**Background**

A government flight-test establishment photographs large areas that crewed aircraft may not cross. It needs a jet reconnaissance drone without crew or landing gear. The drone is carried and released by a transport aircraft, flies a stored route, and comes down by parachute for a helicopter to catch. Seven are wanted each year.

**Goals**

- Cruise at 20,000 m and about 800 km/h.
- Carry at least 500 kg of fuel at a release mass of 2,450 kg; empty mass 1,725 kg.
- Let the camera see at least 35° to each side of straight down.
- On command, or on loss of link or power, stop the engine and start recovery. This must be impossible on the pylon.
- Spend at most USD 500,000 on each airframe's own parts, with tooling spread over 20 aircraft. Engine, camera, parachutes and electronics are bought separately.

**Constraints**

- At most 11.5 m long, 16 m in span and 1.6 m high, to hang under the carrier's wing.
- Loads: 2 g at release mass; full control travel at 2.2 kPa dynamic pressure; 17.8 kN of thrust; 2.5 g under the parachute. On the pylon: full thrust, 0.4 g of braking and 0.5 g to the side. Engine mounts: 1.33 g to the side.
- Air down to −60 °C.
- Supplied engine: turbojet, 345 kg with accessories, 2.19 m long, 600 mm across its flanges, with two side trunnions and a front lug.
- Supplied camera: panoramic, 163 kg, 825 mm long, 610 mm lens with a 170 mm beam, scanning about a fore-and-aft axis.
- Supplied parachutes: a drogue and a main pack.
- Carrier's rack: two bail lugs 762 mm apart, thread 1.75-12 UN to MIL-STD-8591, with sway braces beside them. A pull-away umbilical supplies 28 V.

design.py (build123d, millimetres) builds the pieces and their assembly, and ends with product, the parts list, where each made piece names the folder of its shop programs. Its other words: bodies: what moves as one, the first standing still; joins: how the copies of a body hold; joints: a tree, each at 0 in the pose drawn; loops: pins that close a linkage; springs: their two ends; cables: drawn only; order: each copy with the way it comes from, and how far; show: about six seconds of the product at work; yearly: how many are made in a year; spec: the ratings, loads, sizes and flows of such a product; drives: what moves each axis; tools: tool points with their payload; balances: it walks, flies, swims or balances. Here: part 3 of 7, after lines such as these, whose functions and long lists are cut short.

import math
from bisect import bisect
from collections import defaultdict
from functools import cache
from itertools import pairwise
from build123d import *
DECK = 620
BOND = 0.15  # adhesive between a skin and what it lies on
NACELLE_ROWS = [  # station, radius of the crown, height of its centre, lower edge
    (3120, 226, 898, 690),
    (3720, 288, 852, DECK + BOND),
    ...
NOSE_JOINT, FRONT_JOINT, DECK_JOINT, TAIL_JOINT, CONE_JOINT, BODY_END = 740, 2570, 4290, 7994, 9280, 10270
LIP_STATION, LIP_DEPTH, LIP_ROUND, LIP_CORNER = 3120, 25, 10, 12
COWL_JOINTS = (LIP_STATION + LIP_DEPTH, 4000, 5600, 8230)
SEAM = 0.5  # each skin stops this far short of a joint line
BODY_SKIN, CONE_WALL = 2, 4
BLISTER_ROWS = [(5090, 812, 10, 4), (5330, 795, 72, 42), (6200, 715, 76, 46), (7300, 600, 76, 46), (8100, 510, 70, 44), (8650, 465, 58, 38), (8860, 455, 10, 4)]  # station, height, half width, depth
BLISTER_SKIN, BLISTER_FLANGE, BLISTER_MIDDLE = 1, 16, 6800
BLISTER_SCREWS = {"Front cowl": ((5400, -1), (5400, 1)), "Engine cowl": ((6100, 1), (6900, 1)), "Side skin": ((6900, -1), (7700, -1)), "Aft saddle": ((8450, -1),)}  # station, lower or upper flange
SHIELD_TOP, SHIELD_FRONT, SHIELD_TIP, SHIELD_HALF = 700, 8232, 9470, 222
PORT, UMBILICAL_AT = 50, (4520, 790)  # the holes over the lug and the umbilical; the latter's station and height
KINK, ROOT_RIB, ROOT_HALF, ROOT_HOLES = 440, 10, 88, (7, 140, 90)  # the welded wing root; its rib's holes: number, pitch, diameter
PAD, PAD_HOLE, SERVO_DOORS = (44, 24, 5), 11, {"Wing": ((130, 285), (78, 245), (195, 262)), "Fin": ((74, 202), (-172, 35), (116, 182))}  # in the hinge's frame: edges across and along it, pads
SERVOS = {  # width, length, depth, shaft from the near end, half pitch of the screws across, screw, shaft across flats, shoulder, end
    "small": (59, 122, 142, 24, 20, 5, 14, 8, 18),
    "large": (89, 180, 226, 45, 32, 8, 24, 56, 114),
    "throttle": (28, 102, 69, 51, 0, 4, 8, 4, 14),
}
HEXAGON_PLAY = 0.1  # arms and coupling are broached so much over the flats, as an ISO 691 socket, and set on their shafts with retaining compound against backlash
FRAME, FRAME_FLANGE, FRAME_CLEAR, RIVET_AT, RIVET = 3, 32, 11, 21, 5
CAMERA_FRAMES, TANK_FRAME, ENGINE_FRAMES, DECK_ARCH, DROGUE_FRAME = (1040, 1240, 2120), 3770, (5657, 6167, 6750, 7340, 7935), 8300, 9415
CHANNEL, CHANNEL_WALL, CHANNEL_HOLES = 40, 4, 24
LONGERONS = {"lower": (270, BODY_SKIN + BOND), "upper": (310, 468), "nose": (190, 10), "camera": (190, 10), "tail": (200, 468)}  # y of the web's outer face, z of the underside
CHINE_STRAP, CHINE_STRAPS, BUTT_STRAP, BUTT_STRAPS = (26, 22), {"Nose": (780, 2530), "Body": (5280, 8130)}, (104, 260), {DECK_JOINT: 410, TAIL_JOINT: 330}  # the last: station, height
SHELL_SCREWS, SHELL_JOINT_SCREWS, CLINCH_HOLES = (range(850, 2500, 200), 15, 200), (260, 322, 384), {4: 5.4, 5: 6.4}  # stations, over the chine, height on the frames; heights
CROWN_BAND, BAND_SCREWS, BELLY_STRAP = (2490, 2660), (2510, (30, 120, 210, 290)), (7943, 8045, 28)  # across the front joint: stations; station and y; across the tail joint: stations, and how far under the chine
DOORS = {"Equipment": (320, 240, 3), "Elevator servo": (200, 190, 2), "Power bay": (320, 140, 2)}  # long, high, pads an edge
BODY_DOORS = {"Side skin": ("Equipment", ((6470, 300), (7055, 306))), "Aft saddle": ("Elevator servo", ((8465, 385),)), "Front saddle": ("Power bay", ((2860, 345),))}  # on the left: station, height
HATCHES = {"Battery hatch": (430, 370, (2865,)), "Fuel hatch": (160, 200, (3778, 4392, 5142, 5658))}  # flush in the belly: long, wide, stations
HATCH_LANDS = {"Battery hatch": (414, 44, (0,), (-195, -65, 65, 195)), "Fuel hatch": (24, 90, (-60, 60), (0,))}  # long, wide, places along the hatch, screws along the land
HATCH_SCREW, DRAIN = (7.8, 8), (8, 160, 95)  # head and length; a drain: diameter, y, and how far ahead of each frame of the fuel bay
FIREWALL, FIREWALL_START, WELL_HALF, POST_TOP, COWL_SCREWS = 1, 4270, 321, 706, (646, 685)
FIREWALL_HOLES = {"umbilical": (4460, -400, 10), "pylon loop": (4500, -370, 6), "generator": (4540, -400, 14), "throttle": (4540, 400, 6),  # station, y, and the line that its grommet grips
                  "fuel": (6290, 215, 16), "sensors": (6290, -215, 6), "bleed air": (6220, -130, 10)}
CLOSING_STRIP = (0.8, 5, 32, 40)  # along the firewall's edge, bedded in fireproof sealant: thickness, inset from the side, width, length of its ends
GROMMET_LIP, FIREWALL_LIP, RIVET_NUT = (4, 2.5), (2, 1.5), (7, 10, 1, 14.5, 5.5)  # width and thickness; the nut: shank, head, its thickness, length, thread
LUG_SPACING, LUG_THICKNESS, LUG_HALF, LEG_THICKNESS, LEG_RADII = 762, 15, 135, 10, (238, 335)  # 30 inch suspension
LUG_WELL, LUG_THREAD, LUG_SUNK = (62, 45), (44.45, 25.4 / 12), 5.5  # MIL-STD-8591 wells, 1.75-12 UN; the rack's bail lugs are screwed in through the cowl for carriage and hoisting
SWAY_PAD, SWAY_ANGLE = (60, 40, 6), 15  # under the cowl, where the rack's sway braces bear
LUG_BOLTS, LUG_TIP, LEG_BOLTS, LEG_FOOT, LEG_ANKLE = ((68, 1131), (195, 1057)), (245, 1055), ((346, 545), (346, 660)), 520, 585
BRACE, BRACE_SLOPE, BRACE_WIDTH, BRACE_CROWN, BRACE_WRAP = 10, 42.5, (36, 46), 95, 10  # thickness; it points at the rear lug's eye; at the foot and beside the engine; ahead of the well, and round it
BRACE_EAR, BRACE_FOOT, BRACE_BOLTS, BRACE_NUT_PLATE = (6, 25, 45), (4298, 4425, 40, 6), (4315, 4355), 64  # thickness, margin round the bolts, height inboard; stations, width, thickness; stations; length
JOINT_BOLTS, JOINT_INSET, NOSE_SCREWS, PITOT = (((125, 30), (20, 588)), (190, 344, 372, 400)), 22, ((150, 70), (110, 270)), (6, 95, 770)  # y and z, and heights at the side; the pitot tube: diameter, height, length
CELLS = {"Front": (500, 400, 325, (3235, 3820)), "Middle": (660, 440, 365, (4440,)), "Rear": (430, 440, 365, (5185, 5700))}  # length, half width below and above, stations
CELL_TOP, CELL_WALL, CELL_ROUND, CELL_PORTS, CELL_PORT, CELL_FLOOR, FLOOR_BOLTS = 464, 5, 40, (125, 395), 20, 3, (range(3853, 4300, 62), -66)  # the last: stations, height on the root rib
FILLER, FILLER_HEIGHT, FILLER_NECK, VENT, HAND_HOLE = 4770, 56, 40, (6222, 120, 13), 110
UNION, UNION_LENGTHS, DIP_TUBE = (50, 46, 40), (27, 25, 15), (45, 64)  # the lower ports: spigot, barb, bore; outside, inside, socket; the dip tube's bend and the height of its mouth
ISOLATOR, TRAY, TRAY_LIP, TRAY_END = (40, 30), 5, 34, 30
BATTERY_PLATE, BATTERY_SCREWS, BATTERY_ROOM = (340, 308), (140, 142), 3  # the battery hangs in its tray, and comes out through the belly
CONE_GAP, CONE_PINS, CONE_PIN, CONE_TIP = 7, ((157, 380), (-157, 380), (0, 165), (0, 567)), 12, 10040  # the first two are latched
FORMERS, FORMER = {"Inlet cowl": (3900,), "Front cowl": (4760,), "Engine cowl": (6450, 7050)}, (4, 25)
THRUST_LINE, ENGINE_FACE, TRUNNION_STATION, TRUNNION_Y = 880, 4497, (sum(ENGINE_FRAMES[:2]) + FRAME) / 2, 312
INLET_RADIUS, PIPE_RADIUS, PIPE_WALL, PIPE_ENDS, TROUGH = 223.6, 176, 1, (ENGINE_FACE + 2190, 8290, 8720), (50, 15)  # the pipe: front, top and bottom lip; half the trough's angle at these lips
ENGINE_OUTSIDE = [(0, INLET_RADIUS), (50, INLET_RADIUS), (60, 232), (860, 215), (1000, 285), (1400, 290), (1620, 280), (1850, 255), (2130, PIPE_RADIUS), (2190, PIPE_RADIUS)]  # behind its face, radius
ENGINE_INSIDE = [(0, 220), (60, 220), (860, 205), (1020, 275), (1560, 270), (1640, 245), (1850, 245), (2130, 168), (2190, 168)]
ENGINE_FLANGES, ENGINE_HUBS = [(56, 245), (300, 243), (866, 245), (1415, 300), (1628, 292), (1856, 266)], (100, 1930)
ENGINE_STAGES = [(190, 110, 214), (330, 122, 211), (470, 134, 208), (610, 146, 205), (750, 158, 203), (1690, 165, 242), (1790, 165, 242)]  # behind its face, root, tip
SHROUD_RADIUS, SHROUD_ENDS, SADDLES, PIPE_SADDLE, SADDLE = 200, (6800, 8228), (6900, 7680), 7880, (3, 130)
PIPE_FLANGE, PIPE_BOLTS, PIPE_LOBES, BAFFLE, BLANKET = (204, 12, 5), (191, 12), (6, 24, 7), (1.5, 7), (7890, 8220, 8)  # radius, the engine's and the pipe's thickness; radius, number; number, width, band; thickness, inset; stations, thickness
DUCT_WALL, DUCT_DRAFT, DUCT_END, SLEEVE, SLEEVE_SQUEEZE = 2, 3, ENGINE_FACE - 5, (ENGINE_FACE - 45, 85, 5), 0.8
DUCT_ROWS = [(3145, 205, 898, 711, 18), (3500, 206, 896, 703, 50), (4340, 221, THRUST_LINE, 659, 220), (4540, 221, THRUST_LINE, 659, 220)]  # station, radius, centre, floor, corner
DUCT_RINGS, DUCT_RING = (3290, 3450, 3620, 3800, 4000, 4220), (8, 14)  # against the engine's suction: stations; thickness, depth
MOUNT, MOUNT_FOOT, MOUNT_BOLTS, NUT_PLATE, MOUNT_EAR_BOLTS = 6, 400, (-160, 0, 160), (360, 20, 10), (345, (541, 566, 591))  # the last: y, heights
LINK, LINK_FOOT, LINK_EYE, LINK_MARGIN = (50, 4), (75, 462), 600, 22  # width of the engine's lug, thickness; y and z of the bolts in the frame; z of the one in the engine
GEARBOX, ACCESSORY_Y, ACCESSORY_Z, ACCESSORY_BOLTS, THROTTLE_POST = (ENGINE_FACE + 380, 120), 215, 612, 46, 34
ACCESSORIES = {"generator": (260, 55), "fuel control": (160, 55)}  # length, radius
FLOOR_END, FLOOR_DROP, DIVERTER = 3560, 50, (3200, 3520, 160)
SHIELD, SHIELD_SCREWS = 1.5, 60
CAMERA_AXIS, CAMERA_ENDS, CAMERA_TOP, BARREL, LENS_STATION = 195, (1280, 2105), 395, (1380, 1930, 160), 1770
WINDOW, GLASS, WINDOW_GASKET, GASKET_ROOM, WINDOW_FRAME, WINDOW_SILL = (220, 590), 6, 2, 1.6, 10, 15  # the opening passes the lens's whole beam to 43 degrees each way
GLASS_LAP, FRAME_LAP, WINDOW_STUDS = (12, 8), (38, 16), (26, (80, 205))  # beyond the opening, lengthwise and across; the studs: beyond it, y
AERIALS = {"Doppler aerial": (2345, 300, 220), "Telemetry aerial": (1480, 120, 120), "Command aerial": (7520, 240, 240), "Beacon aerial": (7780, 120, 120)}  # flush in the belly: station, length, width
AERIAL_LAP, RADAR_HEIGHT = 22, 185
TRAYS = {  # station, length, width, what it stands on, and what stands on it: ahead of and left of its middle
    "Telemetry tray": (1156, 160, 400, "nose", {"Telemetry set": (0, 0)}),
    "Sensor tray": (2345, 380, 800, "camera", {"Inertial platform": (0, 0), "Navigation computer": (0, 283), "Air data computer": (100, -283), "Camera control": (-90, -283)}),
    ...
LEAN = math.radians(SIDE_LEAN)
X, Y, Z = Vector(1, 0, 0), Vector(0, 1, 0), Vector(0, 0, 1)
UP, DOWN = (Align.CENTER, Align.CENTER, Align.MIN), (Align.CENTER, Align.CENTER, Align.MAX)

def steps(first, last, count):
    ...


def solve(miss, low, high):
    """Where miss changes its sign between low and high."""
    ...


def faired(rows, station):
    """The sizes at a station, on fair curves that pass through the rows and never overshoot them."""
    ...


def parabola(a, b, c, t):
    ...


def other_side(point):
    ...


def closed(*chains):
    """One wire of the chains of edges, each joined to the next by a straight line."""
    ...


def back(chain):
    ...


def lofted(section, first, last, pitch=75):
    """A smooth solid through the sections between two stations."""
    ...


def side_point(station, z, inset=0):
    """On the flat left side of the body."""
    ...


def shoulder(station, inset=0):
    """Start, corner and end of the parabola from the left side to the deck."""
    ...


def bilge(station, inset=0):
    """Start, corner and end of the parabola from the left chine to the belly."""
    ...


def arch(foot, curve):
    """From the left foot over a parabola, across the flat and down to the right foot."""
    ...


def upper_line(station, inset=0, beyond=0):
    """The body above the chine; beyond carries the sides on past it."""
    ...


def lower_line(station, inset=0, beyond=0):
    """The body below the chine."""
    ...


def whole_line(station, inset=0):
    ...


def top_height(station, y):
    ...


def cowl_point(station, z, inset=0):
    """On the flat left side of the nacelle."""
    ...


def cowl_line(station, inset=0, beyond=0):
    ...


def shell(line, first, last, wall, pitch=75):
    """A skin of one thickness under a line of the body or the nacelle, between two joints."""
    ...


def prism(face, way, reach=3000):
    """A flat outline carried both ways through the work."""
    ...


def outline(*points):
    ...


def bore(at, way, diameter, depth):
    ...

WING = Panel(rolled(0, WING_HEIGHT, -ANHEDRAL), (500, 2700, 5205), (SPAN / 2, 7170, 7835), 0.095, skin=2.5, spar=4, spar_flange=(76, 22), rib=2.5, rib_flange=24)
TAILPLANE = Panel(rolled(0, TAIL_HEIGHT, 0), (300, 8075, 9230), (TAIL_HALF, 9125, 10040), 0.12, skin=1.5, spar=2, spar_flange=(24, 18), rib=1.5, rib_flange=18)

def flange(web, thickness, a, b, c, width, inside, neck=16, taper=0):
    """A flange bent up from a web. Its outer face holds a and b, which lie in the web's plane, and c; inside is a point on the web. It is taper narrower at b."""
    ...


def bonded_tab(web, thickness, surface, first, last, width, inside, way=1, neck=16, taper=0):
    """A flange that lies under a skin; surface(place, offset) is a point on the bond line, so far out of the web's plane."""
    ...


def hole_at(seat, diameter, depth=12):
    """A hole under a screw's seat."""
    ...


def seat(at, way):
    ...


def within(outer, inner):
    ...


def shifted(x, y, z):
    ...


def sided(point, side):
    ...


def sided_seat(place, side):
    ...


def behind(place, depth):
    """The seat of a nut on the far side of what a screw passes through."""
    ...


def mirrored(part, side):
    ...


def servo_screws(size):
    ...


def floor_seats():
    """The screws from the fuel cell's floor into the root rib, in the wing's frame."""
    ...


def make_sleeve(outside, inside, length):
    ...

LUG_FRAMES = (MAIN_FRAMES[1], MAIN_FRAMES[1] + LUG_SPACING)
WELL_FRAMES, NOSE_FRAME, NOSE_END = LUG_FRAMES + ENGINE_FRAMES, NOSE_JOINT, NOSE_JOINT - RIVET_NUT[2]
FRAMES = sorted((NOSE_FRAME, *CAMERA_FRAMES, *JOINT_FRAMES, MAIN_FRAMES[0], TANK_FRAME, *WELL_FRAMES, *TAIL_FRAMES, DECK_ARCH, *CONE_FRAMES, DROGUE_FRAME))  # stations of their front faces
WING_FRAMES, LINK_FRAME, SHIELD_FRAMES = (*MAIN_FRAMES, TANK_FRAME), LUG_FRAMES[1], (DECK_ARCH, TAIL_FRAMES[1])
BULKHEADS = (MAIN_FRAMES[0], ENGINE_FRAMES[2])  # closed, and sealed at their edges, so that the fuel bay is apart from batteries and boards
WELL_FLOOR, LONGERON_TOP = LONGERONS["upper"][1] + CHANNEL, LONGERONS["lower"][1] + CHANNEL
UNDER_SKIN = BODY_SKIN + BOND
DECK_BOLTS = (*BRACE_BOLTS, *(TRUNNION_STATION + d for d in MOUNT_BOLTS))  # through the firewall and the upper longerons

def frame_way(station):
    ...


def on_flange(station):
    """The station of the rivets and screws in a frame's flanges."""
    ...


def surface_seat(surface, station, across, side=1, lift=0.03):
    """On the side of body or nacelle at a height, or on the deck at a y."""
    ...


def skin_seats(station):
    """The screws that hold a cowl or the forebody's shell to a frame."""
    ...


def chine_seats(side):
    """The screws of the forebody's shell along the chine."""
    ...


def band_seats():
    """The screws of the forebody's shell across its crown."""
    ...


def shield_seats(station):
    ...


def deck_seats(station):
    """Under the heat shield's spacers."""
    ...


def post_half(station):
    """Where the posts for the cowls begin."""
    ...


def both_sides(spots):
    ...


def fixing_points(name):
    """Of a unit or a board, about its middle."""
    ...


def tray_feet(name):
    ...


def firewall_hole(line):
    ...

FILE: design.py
@cache
def make_firewall():
    """Its tabs pass the thrust and the parachute's pull from the longerons to the side skins; its front is bent up to the deck."""
    last = ENGINE_FRAMES[-1] + FRAME
    with BuildPart() as part:
        with BuildSketch():
            edge = [side_point(s, WELL_FLOOR, BODY_SKIN + FRAME_CLEAR) for s in (FIREWALL_START + 6, *WELL_FRAMES[1:-1], last)]
            Polygon(*((p.X, p.Y) for p in edge + [other_side(p) for p in reversed(edge)]), align=None)
            for station in WELL_FRAMES:
                with Locations(*((-station - FRAME / 2 + frame_way(station) * 14, side * (post_half(station) + 97)) for side in (1, -1))):
                    RectangleRounded(44, 200, 3, mode=Mode.SUBTRACT)
            with Locations((LINK[1] / 2 - LINK_FRAME, 0)):
                RectangleRounded(LINK[1] + 4, 2 * LINK_FOOT[0] + 10, 2, mode=Mode.SUBTRACT)
            for station, y, line in FIREWALL_HOLES.values():
                with Locations((-station, y)):
                    Circle(firewall_hole(line) / 2, mode=Mode.SUBTRACT)
            with Locations(*((-station, side * (LONGERONS["upper"][0] - CHANNEL_HOLES)) for station in DECK_BOLTS for side in (1, -1))):
                Circle(9 / 2, mode=Mode.SUBTRACT)
        extrude(amount=FIREWALL)
        a = Vector(-FIREWALL_START, edge[0].Y - 1, 0)
        front = flange(Plane.XY, FIREWALL, a, other_side(a), a + Z, DECK - WELL_FLOOR, X * -last, 10)
        add(front & prism(Face(whole_line(FIREWALL_START, CLOSING_STRIP[1])).translate(Z * -WELL_FLOOR), X))
        for front, rear in pairwise(ENGINE_FRAMES):
            add([bonded_tab(Plane.XY, FIREWALL, lambda s, off: sided(side_point(s, WELL_FLOOR + off, BODY_SKIN + BOND / 3) - Z * WELL_FLOOR, side), a + 10, b - 10, 20, Vector(-a, 0, 0), -1, 22)
                 for a, b in pairwise(steps(front + 45, rear - 45, 4)) for side in (1, -1)])
    return part.part


FIREWALL_BAYS = list(pairwise((FIREWALL_START + 2, *WELL_FRAMES[:-1], PIPE_SADDLE)))


@cache
def make_closing_strip(first, last):
    """Closes the gap between the firewall and the side from frame to frame, and the notches at the frames."""
    thickness, inset, width, end = CLOSING_STRIP
    stations = steps(first + FRAME + 0.3, last - 0.3, 4)

    def beside(station, inset):
        return -station, side_point(station, WELL_FLOOR + FIREWALL + thickness, inset).Y
    with BuildPart() as part:
        with BuildSketch():
            Polygon(*(beside(s, inset) for s in stations), *(beside(s, inset + width) for s in reversed(stations)), align=None)
            for frame, station, way in ((first, stations[0], -1), (last, stations[-1], 1)):
                if frame in WELL_FRAMES:
                    (x, y), inner = beside(station, inset + width / 2), post_half(frame) - 12
                    with Locations((x + way * end / 2, (y + inner) / 2)):
                        Rectangle(end, y - inner)
                    if frame_way(frame) == way:
                        with Locations(beside(station, 0)):
                            Rectangle(2 * FRAME_FLANGE, 2 * (UNDER_SKIN + FRAME_CLEAR), mode=Mode.SUBTRACT)
        extrude(amount=thickness / 2, both=True)
    return part.part


@cache
def make_cell_floor(name, tied=False):
    """Carries a fuel cell. The one that is tied to the wing's root ribs passes the belly's load to them."""
    length, half, *_ = CELLS[name]
    with BuildPart() as part:
        with BuildSketch(Plane.XY.offset(LONGERON_TOP + BOND)):
            Rectangle(length, 2 * (KINK - 10 if tied else half - CELL_ROUND / 2), align=(Align.MAX, Align.CENTER))
            if name == "Middle":
                with Locations((FILLER_SPOT.X, 0)):
                    Circle(FILLER_NECK / 2 + 10, mode=Mode.SUBTRACT)
        extrude(amount=CELL_FLOOR)
        for side in (1, -1) if tied else ():
            up = sided(WING.place.z_dir, side)
            a = sided(WING.place.from_local_coords((0, KINK, 0)), side)
            a += up * ((LONGERON_TOP + BOND - a.Z) / up.Z)
            add(flange(Plane.XY.offset(a.Z), CELL_FLOOR, a, a - X * length, a + up, 45, Vector()))
            add([hole_at(sided_seat(Plane(WING.place.location * place.location), side), 8.5).translate(X * TIED_CELL) for place in floor_seats()], mode=Mode.SUBTRACT)
    return part.part


TIED_CELL, CELL_BOTTOM = CELLS["Front"][3][1], LONGERON_TOP + CELL_FLOOR + 2 * BOND
FILLER_SPOT = Vector(CELLS["Middle"][3][0] - FILLER, 0, CELL_BOTTOM + CELL_WALL)  # on the middle cell's floor
CELL_ENDS = [(station, station + length) for length, *_, stations in CELLS.values() for station in stations]


@cache
def make_lug_leg():
    """Carries half of a lug's load round the duct to a frame."""
    inner, outer = LEG_RADII
    knees = [(r * math.cos(LEAN), centre + r * math.sin(LEAN)) for r, centre in ((inner, THRUST_LINE), (outer, NACELLE_ROWS[2][2]))]
    crowns = [(40, centre + math.sqrt(r * r - 40 ** 2)) for r, centre in ((inner, THRUST_LINE), (outer, NACELLE_ROWS[2][2]))]
    with BuildPart() as part:
        with BuildSketch() as sketch:
            with BuildLine():
                RadiusArc(crowns[0], knees[0], inner)
                Polyline(knees[0], (WELL_HALF, LEG_ANKLE), (WELL_HALF, LEG_FOOT), (WELL_HALF + 52, LEG_FOOT), (WELL_HALF + 58, DECK + 40), knees[1])
                RadiusArc(knees[1], crowns[1], -outer)
                Line(*crowns)
            make_face()
            fillet([v for v in sketch.vertices() if v.Y < LEG_FOOT + 1 or v.X < 41], 10)
            with Locations(*LUG_BOLTS, *LEG_BOLTS):
                Circle(12.5 / 2, mode=Mode.SUBTRACT)
        extrude(amount=LEG_THICKNESS / 2, both=True)
    return part.part


def sway_seat(station):
    """Under the left sway pad, in the lug's plane: the pad's corners just clear the cowl."""
    radius, centre, _ = faired(NACELLE_ROWS, station - SWAY_PAD[0] / 2)
    up = Y.rotate(Axis.Z, -SWAY_ANGLE)
    return Plane(Y * centre + up * (math.sqrt((radius - UNDER_SKIN) ** 2 - (SWAY_PAD[1] / 2) ** 2) - SWAY_PAD[2]) + Z * (LUG_THICKNESS / 2), x_dir=Z, z_dir=up)


def well_floor(station):
    return crown(station).Z - LUG_SUNK - LUG_WELL[1]


@cache
def make_lug(station):
    """A yoke between two legs, with a notch for the well and a flat for each sway pad."""
    pad, slope = sway_seat(station).origin, math.tan(math.radians(SWAY_ANGLE))
    ridge = pad.Y + pad.X * slope
    with BuildPart() as part:
        with BuildSketch() as sketch:
            half = [LUG_TIP, (LUG_HALF, ridge - LUG_HALF * slope)]
            Polygon((0, THRUST_LINE), *half, (0, ridge), *((-y, z) for y, z in reversed(half)), align=None)
            with Locations((0, THRUST_LINE)):
                Circle(LEG_RADII[0] - 8, mode=Mode.SUBTRACT)
            fillet([v for v in sketch.vertices() if abs(v.X) > 1], 8)
            with Locations((0, well_floor(station))):
                Rectangle(LUG_WELL[0] + 0.2, 2 * LUG_WELL[1], align=(Align.CENTER, Align.MIN), mode=Mode.SUBTRACT)
            with Locations(*both_sides(LUG_BOLTS)):
                Circle(6, mode=Mode.SUBTRACT)
        extrude(amount=LUG_THICKNESS)
    return part.part


@cache
def make_sway_pad():
    with BuildPart() as part:
        with BuildSketch():
            RectangleRounded(*SWAY_PAD[:2], 6)
        extrude(amount=SWAY_PAD[2])
    return part.part


BRACE_Y, BRACE_FLOOR = LONGERONS["upper"][0] - CHANNEL_HOLES, WELL_FLOOR + FIREWALL + BRACE_FOOT[3]
BRACE_STATION, SLOPE = LUG_FRAMES[0] + FRAME + LEG_THICKNESS + BRACE_EAR[0], math.radians(BRACE_SLOPE)  # the ears' rear face
BRACE_PLANE = Plane((-BRACE_STATION - BRACE * math.sin(SLOPE), 0, BRACE_FLOOR), x_dir=Y, z_dir=Z.rotate(Axis.Y, BRACE_SLOPE))  # its underside; y runs up and aft from the feet


@cache
def make_drag_brace():
    """A leaning hoop over the engine: it takes thrust, drag and braking from the rear lug's well down to the upper longerons."""
    radius, outer = LUG_WELL[0] / 2, BRACE_Y + BRACE_WIDTH[0] / 2
    waist, well = (THRUST_LINE - BRACE_FLOOR) / math.sin(SLOPE), (LUG_STATIONS[1] - radius + BRACE_PLANE.origin.X) / math.cos(SLOPE)
    with BuildPart() as part:
        with BuildSketch():
            for foot, half, top, mode in ((outer, outer, well + BRACE_WRAP, Mode.ADD), (outer - BRACE_WIDTH[0], outer - BRACE_WIDTH[1], well - BRACE_CROWN, Mode.SUBTRACT)):
                with BuildLine():
                    Polyline((-half, waist), (-foot, 0), (foot, 0), (half, waist))
                    EllipticalCenterArc((0, waist), half, top - waist, arc_size=180)
                make_face(mode=mode)
            with Locations((0, well + radius / math.cos(SLOPE))):
                Ellipse(radius + 0.05, radius / math.cos(SLOPE) + 0.05, mode=Mode.SUBTRACT)
        extrude(amount=BRACE)
    return part.part


@cache
def make_brace_ear():
    """Lies on a front leg, under its bolts, and gives the brace's lift to the frame."""
    (thickness, margin, height), (y, z), inner = BRACE_EAR, LEG_BOLTS[1], BRACE_Y - BRACE_FOOT[2] / 2
    with BuildPart() as part:
        with BuildSketch() as sketch:
            Polygon((inner, BRACE_FLOOR), (y + margin, BRACE_FLOOR), (y + margin, z + margin), (y - margin, z + margin), (inner, BRACE_FLOOR + height), align=None)
            fillet([v for v in sketch.vertices() if (v.X, v.Y) > (inner, BRACE_FLOOR + 1)], 10)
            with Locations(*LEG_BOLTS):
                Circle(12.5 / 2, mode=Mode.SUBTRACT)
        extrude(amount=thickness / 2, both=True)
    return part.part


@cache
def make_brace_foot():
    """Is bolted through the firewall to an upper longeron, and gives it the brace's pull."""
    first, last, width, thickness = BRACE_FOOT
    with BuildPart() as part:
        with BuildSketch():
            with Locations((-(first + last) / 2, 0)):
                RectangleRounded(last - first, width, 6)
            with Locations(*((-station, 0) for station in BRACE_BOLTS)):
                Circle(9 / 2, mode=Mode.SUBTRACT)
        extrude(amount=thickness)
    return part.part


# ------------------------------------------------------------------ skins of the body
BODY_SKINS = {"Forebody shell": (upper_line, NOSE_JOINT, FRONT_JOINT), "Front saddle": (upper_line, FRONT_JOINT, DECK_JOINT), "Side skin": (upper_line, DECK_JOINT, TAIL_JOINT),
              "Aft saddle": (upper_line, TAIL_JOINT, CONE_JOINT), "Camera belly": (lower_line, NOSE_JOINT, FRONT_JOINT), "Front belly": (lower_line, FRONT_JOINT, DECK_JOINT),
              "Middle belly": (lower_line, DECK_JOINT, TAIL_JOINT), "Aft belly": (lower_line, TAIL_JOINT, CONE_JOINT),
              "Upper tail cone": (upper_line, CONE_JOINT, CONE_TIP), "Lower tail cone": (lower_line, CONE_JOINT, CONE_TIP)}
CHINE_SEAM = -0.3


@cache
def root_opening(panel):
    """Where the wing or the tailplane passes through the body's sides."""
    upper, lower = ([Vector(p.X + 2, 0, p.Z + 2 * face) for p in map(panel.place.from_local_coords, panel.root_edge(face))] for face in (1, -1))
    return prism(Face(closed([Edge.make_line(*pair) for pair in pairwise(upper)], [Edge.make_line(*pair) for pair in pairwise(lower[::-1])])), Y)


def engine_well():
    """The deck is open under the cowls."""
    edge = [Vector(-s, cowl_point(s, DECK).Y - 4, 0) for s in steps(DECK_JOINT - 60, TAIL_JOINT + 10, 24)]
    return prism(Face(closed([Edge.make_spline(edge)], [Edge.make_line(*(Vector(p.X, -700, 0) for p in (edge[-1], edge[0])))])), Z)


def belly_cut_out(name):
    """The opening for the camera's window or for an aerial: station, length, width, and the studs round it."""
    if name == "window":
        return LENS_STATION, *WINDOW, [Vector(end * (WINDOW[0] / 2 + WINDOW_STUDS[0]) - LENS_STATION, side * y, 0) for end in (1, -1) for side in (1, -1) for y in WINDOW_STUDS[1]]
    station, length, width = AERIALS[name]
    ways = (1, 0, -1) if length > 200 else (1, -1)
    return station, length, width, [Vector(x * (length + AERIAL_LAP) / 2 - station, y * (width + AERIAL_LAP) / 2, 0) for x in ways for y in ways if x or y]


def in_belly(name, station):
    line, first, last = BODY_SKINS.get(name, (None, 0, 0))
    return line is lower_line and first < station < last


def cut_outs(name):
    return [opening for opening in ("window", *AERIALS) if in_belly(name, belly_cut_out(opening)[0])]


def hatches(name):
    return [(kind, station) for kind, (*_, stations) in HATCHES.items() for station in stations if in_belly(name, station)]


def belly_openings(name):
    """Station, length and width of each."""
    return [belly_cut_out(opening)[:3] for opening in cut_outs(name)] + [(station, *(size + 2 * SEAM for size in HATCHES[kind][:2])) for kind, station in hatches(name)]


def hatch_lands(kind):
    """Along both sides, about the hatch's middle; x points to its middle line."""
    return [Plane((x, side * HATCHES[kind][1] / 2, BODY_SKIN + BOND / 5), x_dir=Y * -side, z_dir=-Z) for x in HATCH_LANDS[kind][2] for side in (1, -1)]


def hatch_seats(kind):
    return [within(land, shifted(PAD_HOLE, y, land.origin.Z)) for land in hatch_lands(kind) for y in HATCH_LANDS[kind][3]]


@cache
def make_hatch_land(kind):
    """Bonded on the belly; it reaches over the hatch as far as a door's pad."""
    length, width, _, screws = HATCH_LANDS[kind]
    with BuildPart() as part:
        with BuildSketch():
            with Locations(((PAD[0] - width) / 2, 0)):
                RectangleRounded(width, length, 4)
            with Locations(*((PAD_HOLE, y) for y in screws)):
                Circle(2.5, mode=Mode.SUBTRACT)
        extrude(amount=-PAD[2])
    return part.part


@cache
def make_hatch(kind):
    with BuildPart() as part:
        with BuildSketch():
            RectangleRounded(*HATCHES[kind][:2], 20)
        extrude(amount=BODY_SKIN)
        with Locations(*hatch_seats(kind)):
            CounterSinkHole(5.5 / 2, HATCH_SCREW[0] / 2, BODY_SKIN, 90)
    return part.part


def blister_seats(name, lift=0.03):
    """The blister's screws in a skin or a cowl."""
    spots = [(s, faired(BLISTER_ROWS, s)[0] + way * (faired(BLISTER_ROWS, s)[1] + BLISTER_FLANGE - 6)) for s, way in BLISTER_SCREWS.get(name, ())]
    return [surface_seat(cowl_point if "cowl" in name else side_point, s, z, -1, lift) for s, z in spots]


def frames_under(name):
    first, last = COWLS.get(name) or BODY_SKINS[name][1:]
    return [station for station in (WELL_FRAMES if name in COWLS else FRAMES) if first < on_flange(station) < last]


def skin_screws(name):
    """Of a cowl, or of the forebody's shell."""
    return [place for station in frames_under(name) for place in skin_seats(station)] + (chine_seats(1) + chine_seats(-1) + band_seats()) * (name not in COWLS)

def skin_holes(name, side=1):
    """The round holes of a skin or a cowl: seat and diameter."""
    holes = [(place, CLINCH_HOLES[4]) for place in blister_seats(name) if name != "Side skin" or side < 0]
    if name in COWLS or name == "Forebody shell":
        holes += [(place, 5.5) for place in skin_screws(name)]
    holes += [(seat(p, -Z), 4) for opening in cut_outs(name) for p in belly_cut_out(opening)[3]]
    holes += [(seat((DRAIN[2] - station, side * DRAIN[1], 0), -Z), DRAIN[0]) for station in FRAMES for side in (1, -1) if BULKHEADS[0] < station <= BULKHEADS[1] and in_belly(name, station - DRAIN[2])]
    return holes + {
        "Aft saddle": [(place, 5.5) for station in SHIELD_FRAMES for place in deck_seats(station)],
        "Middle belly": [(seat((-VENT[0], VENT[1], 0), -Z), VENT[2]), (seat((-FILLER, 0, 0), -Z), PORT)],
        "Front cowl": [*((seat(crown(station) + Z * 2, Z), PORT) for station in LUG_STATIONS), (behind(umbilical_seat(), UNDER_SKIN + 1), PORT)]}.get(name, [])


def side_plane(station, z):
    """Touches the body's left side; x runs aft, y up the side."""
    place = surface_seat(side_point, station, z, lift=0)
    return Plane(place.origin, x_dir=Vector(0, -math.sin(LEAN), math.cos(LEAN)).cross(place.z_dir), z_dir=place.z_dir)


def sunk(plane, x, y):
    """From a plane that touches the side, square down onto the side."""
    def miss(depth):
        p = plane.from_local_coords((x, y, -depth))
        return p.Y - side_point(-p.X, p.Z).Y
    return plane.from_local_coords((x, y, -solve(miss, -1, 5)))


def door_spots(kind, inward=0):
    length, height, count = DOORS[kind]
    return [(end * (length / 2 - inward), y) for end in (1, -1) for y in steps(28 - height / 2, height / 2 - 28, count - 1)]


def body_door(kind, station, z):
    """The plane of a flat door's inner face, its pads, and its screws."""
    plane, pads = side_plane(station, z), []
    for x, y in door_spots(kind):
        p = sunk(plane, x, y)
        local = side_plane(-p.X, p.Z)
        pads.append(Plane(side_point(-p.X, p.Z, BODY_SKIN + BOND / 2) + plane.y_dir * (-BODY_SKIN * math.tan(LEAN)), x_dir=local.x_dir * -math.copysign(1, x), z_dir=local.z_dir))
    door = plane.offset(max(plane.to_local_coords(pad.origin + pad.x_dir * (PAD[0] / 2)).Z for pad in pads) + 0.02)
    holes = [pad.origin + pad.x_dir * PAD_HOLE for pad in pads]
    return door, pads, [seat(p + pad.z_dir * (BODY_SKIN + 0.05 - door.to_local_coords(p).Z), pad.z_dir) for p, pad in zip(holes, pads)]


def door_openings(name, side=1):
    """The corners of each, seen from the side."""
    kind, places = BODY_DOORS.get(name, (None, ())) if side > 0 else (None, ())
    return [[side_plane(*place).from_local_coords((u * (DOORS[kind][0] / 2 + 1), v * (DOORS[kind][1] / 2 + 1), -2)) for u, v in ((1, 1), (-1, 1), (-1, -1), (1, -1))] for place in places]


@cache
def make_door(kind):
    with BuildPart() as part:
        with BuildSketch():
            RectangleRounded(*DOORS[kind][:2], 14)
            with Locations(*door_spots(kind, PAD_HOLE)):
                Circle(6 / 2, mode=Mode.SUBTRACT)
        extrude(amount=BODY_SKIN)
    return part.part


@cache
def make_body_skin(name, side=1):
    line, first, last = BODY_SKINS[name]
    with BuildPart() as part:
        add(mirrored(shell(lambda s, inset=0: line(s, inset, CHINE_SEAM * (line is upper_line)), first, last, BODY_SKIN), side))
        if FRONT_JOINT <= first < CONE_JOINT:
            add(root_opening(WING if first < TAIL_JOINT else TAILPLANE), mode=Mode.SUBTRACT)
        if name == "Side skin":
            add(mirrored(engine_well(), side), mode=Mode.SUBTRACT)
        for place, diameter in skin_holes(name, side):
            add(hole_at(place, diameter), mode=Mode.SUBTRACT)
        for corners in door_openings(name, side):
            with BuildSketch(Plane.XZ) as opening:
                Polygon(*((p.X, p.Z) for p in corners), align=None)
                fillet(opening.vertices(), 12)
            extrude(amount=700, dir=Y, mode=Mode.SUBTRACT)
        for station, length, width in belly_openings(name):
            with BuildSketch(), Locations((-station, 0)):
                RectangleRounded(length, width, 20)
            extrude(amount=20, both=True, mode=Mode.SUBTRACT)
    return part.part


def butt_strap_plane(station):
    """Inside the left side, across a joint of the skins; z points inward."""
    plane = side_plane(station, BUTT_STRAPS[station])
    a, b = (sunk(plane, end * BUTT_STRAP[0] / 2, 0) for end in (1, -1))
    return Plane((a + b) / 2 - plane.z_dir * (1.5 * BODY_SKIN + BOND / 2), x_dir=b - a, z_dir=(b - a).cross(plane.y_dir))


def cut_short(a, b, c, start):
    """What is left of a parabola beyond a share of it."""
    return parabola(a, b, c, start), b + (c - b) * start, c


def band_line(station, inset=0):
    return arch(None, cut_short(*shoulder(station, UNDER_SKIN + inset), 0.1))


@cache
def make_crown_band():
    """Bonded under the front saddle; through it the forebody's shell carries its share of the bending."""
    with BuildPart() as part:
        add(shell(band_line, *CROWN_BAND, BODY_SKIN))
        add([hole_at(place, CLINCH_HOLES[5]) for place in band_seats()], mode=Mode.SUBTRACT)
    return part.part


def belly_strap_line(station, inset=0):
    a, b, c = bilge(station, UNDER_SKIN + inset)
    return arch(None, cut_short(a, b, c, 1 - math.sqrt(1 - BELLY_STRAP[2] / (a.Z - c.Z))))


@cache
def make_belly_strap():
    """Carries the tail's bending across the joint of the belly."""
    with BuildPart() as part:
        add(shell(belly_strap_line, *BELLY_STRAP[:2], BODY_SKIN))
    return part.part


CHINE_PLANE = Plane((0, 0, 0), x_dir=X, z_dir=Y)


def chine_line(station, inset, beyond=0):
    """Round the inside of the chine, in the strap's frame."""
    a, b, c = bilge(station, inset)
    near, far = (reach / 2 / (a.Z - c.Z) for reach in (2, CHINE_STRAP[1] + beyond))
    bend = a * ((1 - near) * (1 - far)) + b * (near + far - 2 * near * far) + c * (near * far)
    top, knee, corner, start, bend, end = map(CHINE_PLANE.to_local_coords, (side_point(station, a.Z + CHINE_STRAP[0] + beyond, inset), side_point(station, a.Z + 2, inset), a, parabola(a, b, c, near), bend, parabola(a, b, c, far)))
    return [Edge.make_line(top, knee), Edge.make_bezier(knee, corner, start), Edge.make_bezier(start, bend, end)]


def strap_holes(name, side=1):
    return [sided_seat(Plane(CHINE_PLANE.location.inverse() * place.offset(-UNDER_SKIN).location), side) for place in chine_seats(1) if name == "Nose"]


@cache
def make_chine_strap(name, side):
    """Ties the side to the belly, so that they work as one box."""
    with BuildPart() as part:
        add(lofted(lambda s: closed(chine_line(s, UNDER_SKIN), back(chine_line(s, UNDER_SKIN + BODY_SKIN))), *CHINE_STRAPS[name]))
        for place in strap_holes(name):
            add(hole_at(place, CLINCH_HOLES[5]), mode=Mode.SUBTRACT)
    return mirrored(part.part, side)


@cache
def make_nose_cone():
    with BuildPart() as part:
        add(lofted(whole_line, 0, NOSE_END, 80))
        inset, corner = CONE_WALL * 1.06, NOSE_END - CONE_WALL - 1.4
        add(lofted(lambda s: whole_line(s, inset), 2 * CONE_WALL, corner, 80), mode=Mode.SUBTRACT)
        add(Solid.make_loft([whole_line(corner, inset), whole_line(corner + 1.4, inset + 1.8)], ruled=True), mode=Mode.SUBTRACT)
        add([bore((-NOSE_END, y, z), X, RIVET_NUT[0], 2 * CONE_WALL) for y, z in both_sides(NOSE_SCREWS)] + [bore((1, 0, PITOT[1]), -X, PITOT[0] + 0.2, PITOT[2])], mode=Mode.SUBTRACT)
    return part.part


@cache
def make_cone_tip():
    with BuildPart() as part:
        add(lofted(whole_line, CONE_TIP, BODY_END, 40))
        add(lofted(lambda s: whole_line(s, BODY_SKIN + BOND), CONE_TIP - 15, CONE_TIP))
        add(lofted(lambda s: whole_line(s, BODY_SKIN + CONE_WALL), CONE_TIP - 20, BODY_END - 40, 40), mode=Mode.SUBTRACT)
    return part.part


# ------------------------------------------------------------------ nacelle
COWLS = dict(zip(("Inlet cowl", "Front cowl", "Engine cowl"), pairwise((COWL_JOINTS[0] - SEAM + BOND, *COWL_JOINTS[1:]))))
LUG_STATIONS = [station + FRAME + LEG_THICKNESS + LUG_THICKNESS / 2 for station in LUG_FRAMES]


def crown(station):
    radius, centre, _ = faired(NACELLE_ROWS, station)
    return Vector(-station, 0, centre + radius)


def umbilical_seat():
    """On the inside of the cowl's right side; z points into the nacelle."""
    s, z = UMBILICAL_AT
    normal = (cowl_point(s - 1, z) - cowl_point(s + 1, z)).cross(cowl_point(s, z + 1) - cowl_point(s, z)).normalized()
    return seat(other_side(cowl_point(s, z, UNDER_SKIN)), other_side(normal))


@cache
def make_cowl(name):
    first, last = COWLS[name]
    with BuildPart() as part:
        add(shell(lambda s, inset=0: cowl_line(s, inset, CHINE_SEAM), first, last, BODY_SKIN, 50))
        for place, diameter in skin_holes(name):
            add(hole_at(place, diameter), mode=Mode.SUBTRACT)
    return part.part


@cache
def make_cowl_former(station):
    """Stands on edge in a cowl."""
    thickness, depth = FORMER
    narrow = min((station, station + thickness), key=lambda s: faired(NACELLE_ROWS, s)[0])
    with BuildPart() as part:
        extrude(Face(closed(cowl_line(narrow, UNDER_SKIN), back(cowl_line(narrow, UNDER_SKIN + depth)))).translate(X * (narrow - station)), thickness, dir=-X)
    return part.part


def duct_side(station, radius, centre, floor, corner, middle=0, fall=0):
    """The left half of a D: a crown, a leaning side, a round corner and a floor that falls to its middle."""
    def on(y, z, r, angle):
        return Vector(-station, y + r * math.cos(angle), z + r * math.sin(angle))
    pivot = ((radius - corner) / math.cos(LEAN) + (centre - floor - corner) * math.tan(LEAN), floor + corner)
    top = Edge.make_three_point_arc(*(on(0, centre, radius, a) for a in (math.acos(middle / radius), math.pi / 4, LEAN)))
    turn = Edge.make_three_point_arc(*(on(*pivot, corner, a) for a in (LEAN, -math.pi / 4, fall - math.pi / 2)))
    return [top, Edge.make_line(top @ 1, turn @ 0), turn, Edge.make_line(turn @ 1, (-station, middle, (turn @ 1).Z - (turn @ 1).Y * math.tan(fall)))]


def duct_line(station, inset=0, middle=BOND / 2):
    radius, centre, floor, corner = faired(DUCT_ROWS, station)
    out = DUCT_WALL - inset
    return duct_side(station, radius + out, centre, floor - out, corner + out, middle, math.radians(DUCT_DRAFT))


@cache
def make_duct(side):
    with BuildPart() as part:
        add(shell(duct_line, COWLS["Inlet cowl"][0], DUCT_END + SEAM, DUCT_WALL, 60))
    return mirrored(part.part, side)


@cache
def make_duct_ring(station):
    """Half a ring that stands on edge round the duct; x runs to the left, y up."""
    (thickness, depth), sections = DUCT_RING, [faired(DUCT_ROWS, station + way * DUCT_RING[0] / 2) for way in (1, -1)]
    radius, centre, floor, corner = (pick(sizes) for pick, sizes in zip((max, max, min, min), zip(*sections)))
    inner, outer = (duct_side(0, radius + out, centre, floor - out, corner + out, BOND / 2, math.radians(DUCT_DRAFT)) for out in (DUCT_WALL, DUCT_WALL + depth))
    with BuildPart() as part:
        with BuildSketch():
            add(Plane.YZ.to_local_coords(Face(closed(outer, back(inner)))))
        extrude(amount=thickness / 2, both=True)
    return part.part


@cache
def make_inlet_lip():
    station = COWL_JOINTS[0]
    with BuildPart() as part:
        for sizes, mode in (((*faired(NACELLE_ROWS, station), LIP_CORNER), Mode.ADD), (DUCT_ROWS[0][1:], Mode.SUBTRACT)):
            left = duct_side(station, *sizes)[:-1]
            extrude(d_face(left), LIP_DEPTH, dir=X, mode=mode)
        fillet(part.faces().sort_by(Axis.X)[-1].edges(), LIP_ROUND)
    return part.part


def d_face(left):
    top, flank, turn = left
    right = [Edge.make_three_point_arc(*(other_side(turn @ t) for t in (1, 0.5, 0))), Edge.make_line(other_side(flank @ 1), other_side(flank @ 0))]
    return Face(Wire([Edge.make_three_point_arc(other_side(top @ 1), top @ 0, top @ 1), flank, turn, Edge.make_line(turn @ 1, right[0] @ 0), *right]))


def floor_plane():
    """The underside of the inlet's floor; x runs forward."""
    station = COWL_JOINTS[0] + BOND
    way = Vector(FLOOR_END - station, 0, FLOOR_DROP).normalized()
    return Plane((-station - 0.2, 0, faired(NACELLE_ROWS, station)[2] + 1), x_dir=way, z_dir=way.cross(Y))


@cache
def make_inlet_floor():
    web = floor_plane()
    length = math.hypot(FLOOR_END - COWL_JOINTS[0], FLOOR_DROP)

    def wall(x, off, inset=BODY_SKIN + BOND):
        p = web.from_local_coords((x, 0, off))
        return cowl_point(-p.X, p.Z, inset)
    with BuildPart() as part:
        with BuildSketch(web):
            edge = [(x, wall(x, 0, BODY_SKIN + 10).Y) for x in steps(0, -length, 3)]
            Polygon(*edge, *((x, -y) for x, y in reversed(edge)), align=None)
        extrude(amount=BODY_SKIN)
        add([bonded_tab(web, BODY_SKIN, lambda x, off: sided(wall(x, off), side), a - 5, b + 5, 20, web.origin) for a, b in pairwise(steps(0, -length, 3)) for side in (1, -1)])
    return part.part


@cache
def make_diverter():
    """A wedge between deck and inlet that turns the slow air aside."""
    nose, tail, half = DIVERTER
    with BuildPart() as part:
        with BuildSketch(Plane.XY.offset(DECK + BOND)) as sketch:
            Polygon((-nose, 0), (-tail, half), (-tail, half - 16), (-nose - 32, 0), (-tail, 16 - half), (-tail, -half), align=None)
            fillet(sketch.vertices().sort_by(Axis.X)[-2:], 4)
        extrude(amount=100)
        split(bisect_by=floor_plane().offset(-BOND), keep=Keep.BOTTOM)
    return part.part


BLISTER_PLANE = Plane((0, 0, 0), x_dir=X, z_dir=Vector(0, -math.cos(LEAN), math.sin(LEAN)))


def blister_foot(station, z):
    """On the right side of the body, or above the deck on that of the cowl."""
    share = min(max((z - DECK) / 60, 0), 1)
    body, cowl = side_point(station, z, -BOND), cowl_point(min(station, COWL_JOINTS[-1]), z, -BOND)
    return BLISTER_PLANE.to_local_coords(other_side(body + (cowl - body) * (share * share * (3 - 2 * share))))


def blister_line(station, inset=0, beyond=0):
    """A hump between two flanges; beyond carries these on."""
    height, half, depth = faired(BLISTER_ROWS, station)
    rims, (a, b) = ([blister_foot(station, height + way * reach) for way in (-1, 1)] for reach in (half + BLISTER_FLANGE, half))
    corners = [rims[0], a, *(a + (b - a) * share + Z * (depth - BLISTER_SKIN) for share in (0.1 + 0.8 / depth, 0.9 - 0.8 / depth)), b, rims[1]]
    ways = [(q - p).normalized() for p, q in pairwise(corners)]
    ups = [X.cross(way) * math.copysign(1, (b - a).Y) for way in ways]
    shifts = [Z / ups[0].Z, *((p + q) / (1 + p.dot(q)) for p, q in pairwise(ups)), Z / ups[-1].Z]
    points = [p + shift * (BLISTER_SKIN - inset) for p, shift in zip(corners, shifts)]
    toe, crown_reach = 1 + depth / 10, 0.28 * (corners[3] - corners[2]).length
    touches = [corners[k] + ways[leg] * reach + ups[leg] * (BLISTER_SKIN - inset) for k, leg, reach in ((1, 0, -toe), (1, 1, toe), (2, 2, crown_reach), (3, 2, -crown_reach), (4, 3, -toe), (4, 4, toe))]
    return [Edge.make_line(points[0] - ways[0] * beyond, touches[0]), Edge.make_bezier(touches[0], points[1], touches[1]), Edge.make_bezier(touches[1], points[2], touches[2]), Edge.make_line(touches[2], touches[3]),
            Edge.make_bezier(touches[3], points[3], touches[4]), Edge.make_bezier(touches[4], points[4], touches[5]), Edge.make_line(touches[5], points[5] + ways[-1] * beyond)]


def blister_screws():
    return [place for name in BLISTER_SCREWS for place in blister_seats(name, BOND + BLISTER_SKIN + 0.03)]


def blister_holes():
    return [Plane(BLISTER_PLANE.location.inverse() * place.location) for place in blister_screws()]


@cache
def make_blister():
    """z stands square on the body's side. It is left empty"""
    with BuildPart() as part:
        for tip in (BLISTER_ROWS[0][0] + SEAM, BLISTER_ROWS[-1][0] - SEAM):
            add(lofted(lambda s: closed(blister_line(s), back(blister_line(s, BLISTER_SKIN))), BLISTER_MIDDLE, tip, 30))
        add([hole_at(place, 4.5) for place in blister_holes()], mode=Mode.SUBTRACT)
    return part.part


@cache
def make_heat_shield(side):
    """Half of a pointed tray, upside down, that screens the jet from below."""
    web = Plane.XY.offset(SHIELD_TOP - SHIELD)
    nose, tip = Vector(-SHIELD_FRONT, SHIELD_HALF, web.origin.Z), Vector(-SHIELD_TIP, 1, web.origin.Z)
    along = (tip - nose).normalized()
    with BuildPart() as part:
        with BuildSketch(web):
            Polygon((nose.X, 0), (nose.X, nose.Y - 6), (tip.X + 50, 4), (tip.X + 50, 0), align=None)
        extrude(amount=SHIELD)
        add(flange(web, SHIELD, nose + along * 2, tip - along * 54, nose - Z, SHIELD_TOP - top_height(CONE_JOINT, 0) - 3, nose - Y * 100, 8))
        foot = [Vector(p.X, p.Y, top_height(-p.X, max(p.Y - 2, 0)) + 1) for p in (nose + along * d for d in steps(0, CONE_JOINT - SHIELD_FRONT, 8))]
        add(prism(outline(*foot, foot[-1] - Z * 50, foot[0] - Z * 80), along.cross(Z), 3), mode=Mode.SUBTRACT)
        add([hole_at(shield_seats(station)[0], 5.5) for station in SHIELD_FRAMES], mode=Mode.SUBTRACT)
    return mirrored(part.part, side)


# ------------------------------------------------------------------ engine and exhaust; z runs aft from the engine's face, y up
ENGINE_PLANE = Plane((-ENGINE_FACE, 0, THRUST_LINE), x_dir=-Y, z_dir=-X)


def on_engine(station, y, z):
    return ENGINE_PLANE.to_local_coords(Vector(-station, y, z))


def accessory_screws(side):
    return [(side * ACCESSORY_Y + u * ACCESSORY_BOLTS, ACCESSORY_Z + v * ACCESSORY_BOLTS) for u in (1, -1) for v in (1, -1)]


PIPE_SPOTS = [(X * PIPE_BOLTS[0]).rotate(Axis.Z, 360 * (k + 0.5) / PIPE_BOLTS[1]) for k in range(PIPE_BOLTS[1])]
ENGINE_TAPS = [  # mouth, way in, size, pitch, depth
    *((on_engine(TRUNNION_STATION, side * TRUNNION_Y, THRUST_LINE), X * side, 16, 2, 30) for side in (1, -1)),
    (on_engine(LINK_FRAME - LINK[1], 0, LINK_EYE), -Z, 12, 1.75, 24),
    *((on_engine(GEARBOX[0], y, z), Z, 8, 1.25, 18) for side in (1, -1) for y, z in accessory_screws(side)),
    *((p + Z * ENGINE_OUTSIDE[-1][0], -Z, 8, 1.25, PIPE_FLANGE[1]) for p in PIPE_SPOTS)]


def turned(profile):
    """A half section about z: along, radius."""
    return revolve(Plane.XZ * outline(*((r, z) for z, r in profile)), Axis.Z, mode=Mode.PRIVATE)


@cache
def make_engine_casing():
    with BuildPart() as part:
        add(turned([(0, 0), *ENGINE_OUTSIDE, (ENGINE_OUTSIDE[-1][0], 0)]))
        for z, radius in ENGINE_FLANGES:
            with Locations((0, 0, z)):
                Cylinder(radius, 12)
        with Locations((0, 0, ENGINE_OUTSIDE[-1][0])):
            Cylinder(*PIPE_FLANGE[:2], align=DOWN)
        with BuildSketch(Plane.XY.offset(GEARBOX[0] - ENGINE_FACE)):
            with Locations((0, ACCESSORY_Z - THRUST_LINE)):
                SlotCenterToCenter(2 * ACCESSORY_Y, 156)
        extrude(amount=GEARBOX[1])
        with Locations(ENGINE_TAPS[2][0] - Y * 20):
            Box(LINK[0], 100, 30, align=(Align.CENTER, Align.MIN, Align.MAX))
        add([bore(at, way, 70, 45) for at, way, *_ in ENGINE_TAPS[:2]])
        add(turned([(0, 0), *ENGINE_INSIDE, (ENGINE_INSIDE[-1][0], 0)]), mode=Mode.SUBTRACT)
        add([bore(at, way, 70, 45) for at, way, *_ in ENGINE_TAPS[:2]])
        for z in ENGINE_HUBS:
            with Locations((0, 0, z)):
                Cylinder(70, 60)
                with PolarLocations(145, 5, start_angle=90):
                    Box(158, 10, 50)
                Cylinder(40.05, 60, mode=Mode.SUBTRACT)
        add([bore(at, way, size, depth) for at, way, size, _, depth in ENGINE_TAPS], mode=Mode.SUBTRACT)
    return part.part


@cache
def make_engine_spool():
    front, rear = ENGINE_HUBS
    drum = [(z + way * 18, root) for z, root, _ in ENGINE_STAGES for way in (-1, 1)]
    with BuildPart() as part:
        add(turned([(0, 0), (14, 32), (40, 58), (front - 30.2, 70), (front - 30.2, 40), (front + 30.2, 40), (front + 30.2, 70), *drum[:10], (900, 60), (1600, 60), *drum[10:],
                    (rear - 30.2, 70), (rear - 30.2, 40), (rear + 30.2, 40), (rear + 30.2, 70), (rear + 230, 0)]))
        for z, root, tip in ENGINE_STAGES:
            with Locations((0, 0, z)), PolarLocations((root + tip - 6) / 2, 18):
                Box(tip - root + 2, 4, 36, rotation=(35, 0, 0))
    return part.part


@cache
def make_accessory(kind):
    """Generator or fuel control; z runs forward from the gearbox's pad."""
    length, radius = ACCESSORIES[kind]
    with BuildPart() as part:
        with BuildSketch():
            RectangleRounded(2 * ACCESSORY_BOLTS + 20, 2 * ACCESSORY_BOLTS + 20, 9)
            with GridLocations(2 * ACCESSORY_BOLTS, 2 * ACCESSORY_BOLTS, 2, 2):
                Circle(9 / 2, mode=Mode.SUBTRACT)
        extrude(amount=10)
        Cylinder(radius, length, align=UP)
        fillet(part.faces().sort_by(Axis.Z)[-1].edges(), 5)
        with Locations((0, -radius, length - 60)):
            Box(40, 30, 50)
        if kind == "fuel control":
            with Locations((0, 0, length)):
                Cylinder(SERVOS["throttle"][6] * 0.72 + 0.05, 20, align=DOWN, mode=Mode.SUBTRACT)
                with Locations(*servo_screws("throttle")):
                    Cylinder(2, 14, align=DOWN, mode=Mode.SUBTRACT)
    return part.part


COUPLING = THROTTLE_POST - 2 * SERVOS["throttle"][7] - 0.4


@cache
def make_throttle_coupling():
    with BuildPart() as part:
        with BuildSketch():
            Circle(8)
            RegularPolygon((SERVOS["throttle"][6] + HEXAGON_PLAY) / 2, 6, major_radius=False, mode=Mode.SUBTRACT)
        extrude(amount=COUPLING)
    return part.part


@cache
def make_engine_mount():
    """Takes the thrust from a trunnion down to a longeron, and its moment to the frames at both ends."""
    web, foot, half = Plane.XZ.offset(-TRUNNION_Y - MOUNT), WELL_FLOOR + FIREWALL, ENGINE_FRAMES[1] - TRUNNION_STATION
    with BuildPart() as part:
        with BuildSketch(web) as sketch:
            Polygon((19 - half, foot + 19), (half - 19, foot + 19), (half - 19, foot + 110), (30, THRUST_LINE + 36), (-30, THRUST_LINE + 36), (19 - half, foot + 110), align=None)
            fillet(sketch.vertices().sort_by(Axis.Y)[-2:], 25)
            for z, diameter in ((THRUST_LINE, 16.5), (foot + 125, 130), (foot + 260, 70)):
                with Locations((0, z)):
                    Circle(diameter / 2, mode=Mode.SUBTRACT)
        extrude(amount=MOUNT)
        a = Vector(-MOUNT_FOOT / 2, web.origin.Y, foot)
        add(flange(web, MOUNT, a, a + X * MOUNT_FOOT, a - Y, 46, a + Z, 20))
        for end in (1, -1):
            a = Vector(end * half, web.origin.Y, foot + 19)
            add(flange(web, MOUNT, a, a + Z * 84, a + Y, 52, web.origin, 20))
        add([bore((d, LONGERONS["upper"][0] - CHANNEL_HOLES, foot), Z, 9, MOUNT) for d in MOUNT_BOLTS], mode=Mode.SUBTRACT)
        add([bore((-half, MOUNT_EAR_BOLTS[0], z), X, 9, 2 * half) for z in MOUNT_EAR_BOLTS[1]], mode=Mode.SUBTRACT)
    return part.part


@cache
def make_nut_plate(length=NUT_PLATE[0], bolts=MOUNT_BOLTS):
    """Lies in the longeron under an engine mount or a foot of the drag brace, where no spanner reaches."""
    with BuildPart() as part:
        with BuildSketch():
            RectangleRounded(length, NUT_PLATE[1], 4)
            with Locations(*((d - sum(bolts) / len(bolts), 0) for d in bolts)):
                Circle(4, mode=Mode.SUBTRACT)
        extrude(amount=-NUT_PLATE[2])
    return part.part


@cache
def make_engine_link():
    """A three-cornered leaf that holds the engine's front up and sideways, and lets it grow with the heat. Soft fireproof sealant closes its slot in the firewall."""
    corners = [*both_sides([LINK_FOOT]), (0, LINK_EYE)]
    with BuildPart() as part:
        with BuildSketch():
            Polygon(*reversed(corners), align=None)
            offset(amount=LINK_MARGIN)
            for corner, diameter in zip(corners, (9, 9, 12.5)):
                with Locations(corner):
                    Circle(diameter / 2, mode=Mode.SUBTRACT)
        extrude(amount=LINK[1])
    return part.part


@cache
def make_jet_pipe():
    """Ends in an open trough that hides the hot parts from below; z runs aft from its front."""
    front, top, bottom = PIPE_ENDS
    reach = 2 * PIPE_RADIUS
    with BuildPart() as part:
        add(make_sleeve(2 * PIPE_RADIUS, 2 * (PIPE_RADIUS - PIPE_WALL), bottom - front))
        for station, angle in zip((top, bottom), map(math.radians, TROUGH)):
            with BuildSketch(Plane.XY.offset(station - front)):
                x, y = reach * math.sin(angle), -reach * math.cos(angle)
                Polygon((0, 0), (x, y), (reach, y), (reach, reach), (-reach, reach), (-reach, y), (-x, y), align=None)
        loft(ruled=True, mode=Mode.SUBTRACT)
    return part.part


@cache
def make_pipe_flange():
    with BuildPart() as part:
        with BuildSketch():
            Circle(PIPE_FLANGE[0])
            Circle(PIPE_RADIUS + 0.05, mode=Mode.SUBTRACT)
            with Locations(*PIPE_SPOTS):
                Circle(9 / 2, mode=Mode.SUBTRACT)
        extrude(amount=PIPE_FLANGE[2])
    return part.part


@cache
def make_pipe_saddle():
    """Welded round the jet pipe; its lobes slide in the shroud as the pipe grows, and the cooling air passes between them."""
    count, width, band = PIPE_LOBES
    with BuildPart() as part:
        with BuildSketch():
            Circle(PIPE_RADIUS + band)
            with PolarLocations(SHROUD_RADIUS, count):
                Rectangle(2 * (SHROUD_RADIUS - PIPE_RADIUS), width)
            Circle(SHROUD_RADIUS - PIPE_WALL - 2, mode=Mode.INTERSECT)
            Circle(PIPE_RADIUS + 0.05, mode=Mode.SUBTRACT)
        extrude(amount=SADDLE[0])
    return part.part


@cache
def make_baffle():
    """Shuts the engine bay, so that the air that is rammed in under the inlet leaves between pipe and shroud and mixes with the jet."""
    (thickness, inset), station = BAFFLE, PIPE_SADDLE + BAFFLE[0]
    cowl = cowl_line(station, inset, 2 * inset)
    with BuildPart() as part:
        with BuildSketch():
            for wire in (Wire([*cowl, Edge.make_line(cowl[-1] @ 1, cowl[0] @ 0)]), whole_line(station, CLOSING_STRIP[1])):
                add(ENGINE_PLANE.offset(station - ENGINE_FACE).to_local_coords(Face(wire)))
            with Locations((0, WELL_FLOOR + FIREWALL - THRUST_LINE)):
                Rectangle(2 * THRUST_LINE, THRUST_LINE, align=(Align.CENTER, Align.MAX), mode=Mode.SUBTRACT)
            Circle(SHROUD_RADIUS + 0.05, mode=Mode.SUBTRACT)
        extrude(amount=thickness)
    return part.part


@cache
def make_band_clamp(radius, width):
    with BuildPart() as part:
        Cylinder(radius + 1.2, width)
        with Locations((0, radius + 7, 0)):
            Cylinder(7, 70, rotation=(0, 90, 0))
        Cylinder(radius, width, mode=Mode.SUBTRACT)
    return part.part


@cache
def make_saddle(radius):
    """The shroud is welded to its saddles."""
    thickness, half = SADDLE
    with BuildPart() as part:
        with BuildSketch():
            with Locations((0, WELL_FLOOR + FIREWALL - THRUST_LINE)):
                Rectangle(2 * half, 225, align=(Align.CENTER, Align.MIN))
            Circle(radius, mode=Mode.SUBTRACT)
            with Locations((0, WELL_FLOOR + 90 - THRUST_LINE)):
                SlotOverall(2 * half - 60, 110, mode=Mode.SUBTRACT)
        extrude(amount=thickness)
    return part.part


# ------------------------------------------------------------------ fuel cells
def cell_shape(name, inset):
    """x runs aft from 0 to minus its length."""
    length, below, above, _ = CELLS[name]
    corners = [(-inset, side * (half - inset), z) for side, half, z in ((1, below, CELL_BOTTOM + inset), (1, above, CELL_TOP - inset), (-1, above, CELL_TOP - inset), (-1, below, CELL_BOTTOM + inset))]
    block = Solid.extrude(outline(*corners), X * (2 * inset - length))
    return block.fillet(CELL_ROUND - inset, block.edges())


def cell_holes(name):
    """Seat and diameter: the ports in both ends, the hand hole in the roof, and the filler's hole in the middle cell's floor."""
    length = CELLS[name][0]
    holes = [(seat((x, 0, z), way), diameter + 0.2) for x, way in ((0, X), (-length, -X)) for z, diameter in zip(CELL_PORTS, (UNION[0], CELL_PORT))]
    return holes + [(seat((-length / 2, 0, CELL_TOP), Z), HAND_HOLE + 0.2)] + [(behind(shifted(*FILLER_SPOT), CELL_WALL), FILLER_NECK + 2 * GROMMET_LIP[0])] * (name == "Middle")


@cache
def make_fuel_cell(name):
    with BuildPart() as part:
        add(cell_shape(name, 0))
        add(cell_shape(name, CELL_WALL), mode=Mode.SUBTRACT)
        add([hole_at(*hole) for hole in cell_holes(name)], mode=Mode.SUBTRACT)
    return part.part


@cache
def make_port_fitting(passage):
    """A hose nipple or, without a passage, a plug."""
    with BuildPart() as part:
        with BuildSketch():
            RegularPolygon(15, 6, major_radius=False)
        extrude(amount=5)
        Cylinder(CELL_PORT / 2, 10, align=DOWN)
        if passage:
            Cylinder(8, 18, align=UP)
            Cylinder(passage / 2, 40, mode=Mode.SUBTRACT)
    return part.part


@cache
def make_tank_cover(hole):
    """A ring with a screwed lid, or a plug."""
    with BuildPart() as part:
        Cylinder(hole / 2 + 10, 5, align=UP)
        Cylinder(hole / 2, 10, align=DOWN)
    return part.part


@cache
def make_tank_union():
    """A barb for the hose outside, a socket for the dip tube inside."""
    (spigot, barb, passage), (outside, inside, socket) = UNION, UNION_LENGTHS
    with BuildPart() as part:
        add(turned([(outside, passage / 2), (outside, barb / 2 - 1), (outside - 6, barb / 2 + 0.5), (outside - 6, barb / 2), (5, barb / 2), (5, spigot / 2 + 10), (0, spigot / 2 + 10), (0, spigot / 2),
                    (-inside, spigot / 2), (-inside, barb / 2), (socket - inside, barb / 2), (socket - inside, passage / 2)]))
    return part.part


@cache
def make_dip_tube():
    """In the union's frame, with x up: it draws from the cell's floor."""
    (bend, mouth), (_, inside, socket) = DIP_TUBE, UNION_LENGTHS
    with BuildPart() as part:
        with BuildLine(Plane.XZ):
            FilletPolyline((0, socket - inside), (0, -inside - bend - 2), (mouth - CELL_PORTS[0], -inside - bend - 2), radius=bend)
        with BuildSketch(Plane.XY.offset(socket - inside)):
            Circle(UNION[1] / 2)
            Circle(UNION[2] / 2, mode=Mode.SUBTRACT)
        sweep()
    return part.part


@cache
def make_refuel_coupling():
    """Lies flush in the belly; z = 0 is the face of its flange."""
    with BuildPart() as part:
        Cylinder(PORT / 2 - 0.2, UNDER_SKIN, align=DOWN)
        Cylinder(PORT / 2 + 10, 4, align=UP)
        Cylinder(FILLER_NECK / 2, FILLER_HEIGHT, align=UP)
    return part.part


# ------------------------------------------------------------------ trays, equipment and boards
def tray_place(name):
    return Vector(-TRAYS[name][0], 0, tray_feet(name)[0].Z + ISOLATOR[1])


HUNG, BATTERY_SPOTS = "Main battery", [Vector(u * BATTERY_SCREWS[0], v * BATTERY_SCREWS[1]) for u in (1, 0, -1) for v in (1, -1)]


@cache
def make_battery_plate():
    with BuildPart() as part:
        with BuildSketch():
            RectangleRounded(*BATTERY_PLATE, 12)
            for spots, diameter in ((BATTERY_SPOTS, 5.5), (fixing_points(HUNG), 5)):
                with Locations(*spots):
                    Circle(diameter / 2, mode=Mode.SUBTRACT)
        extrude(amount=-TRAY)
    return part.part
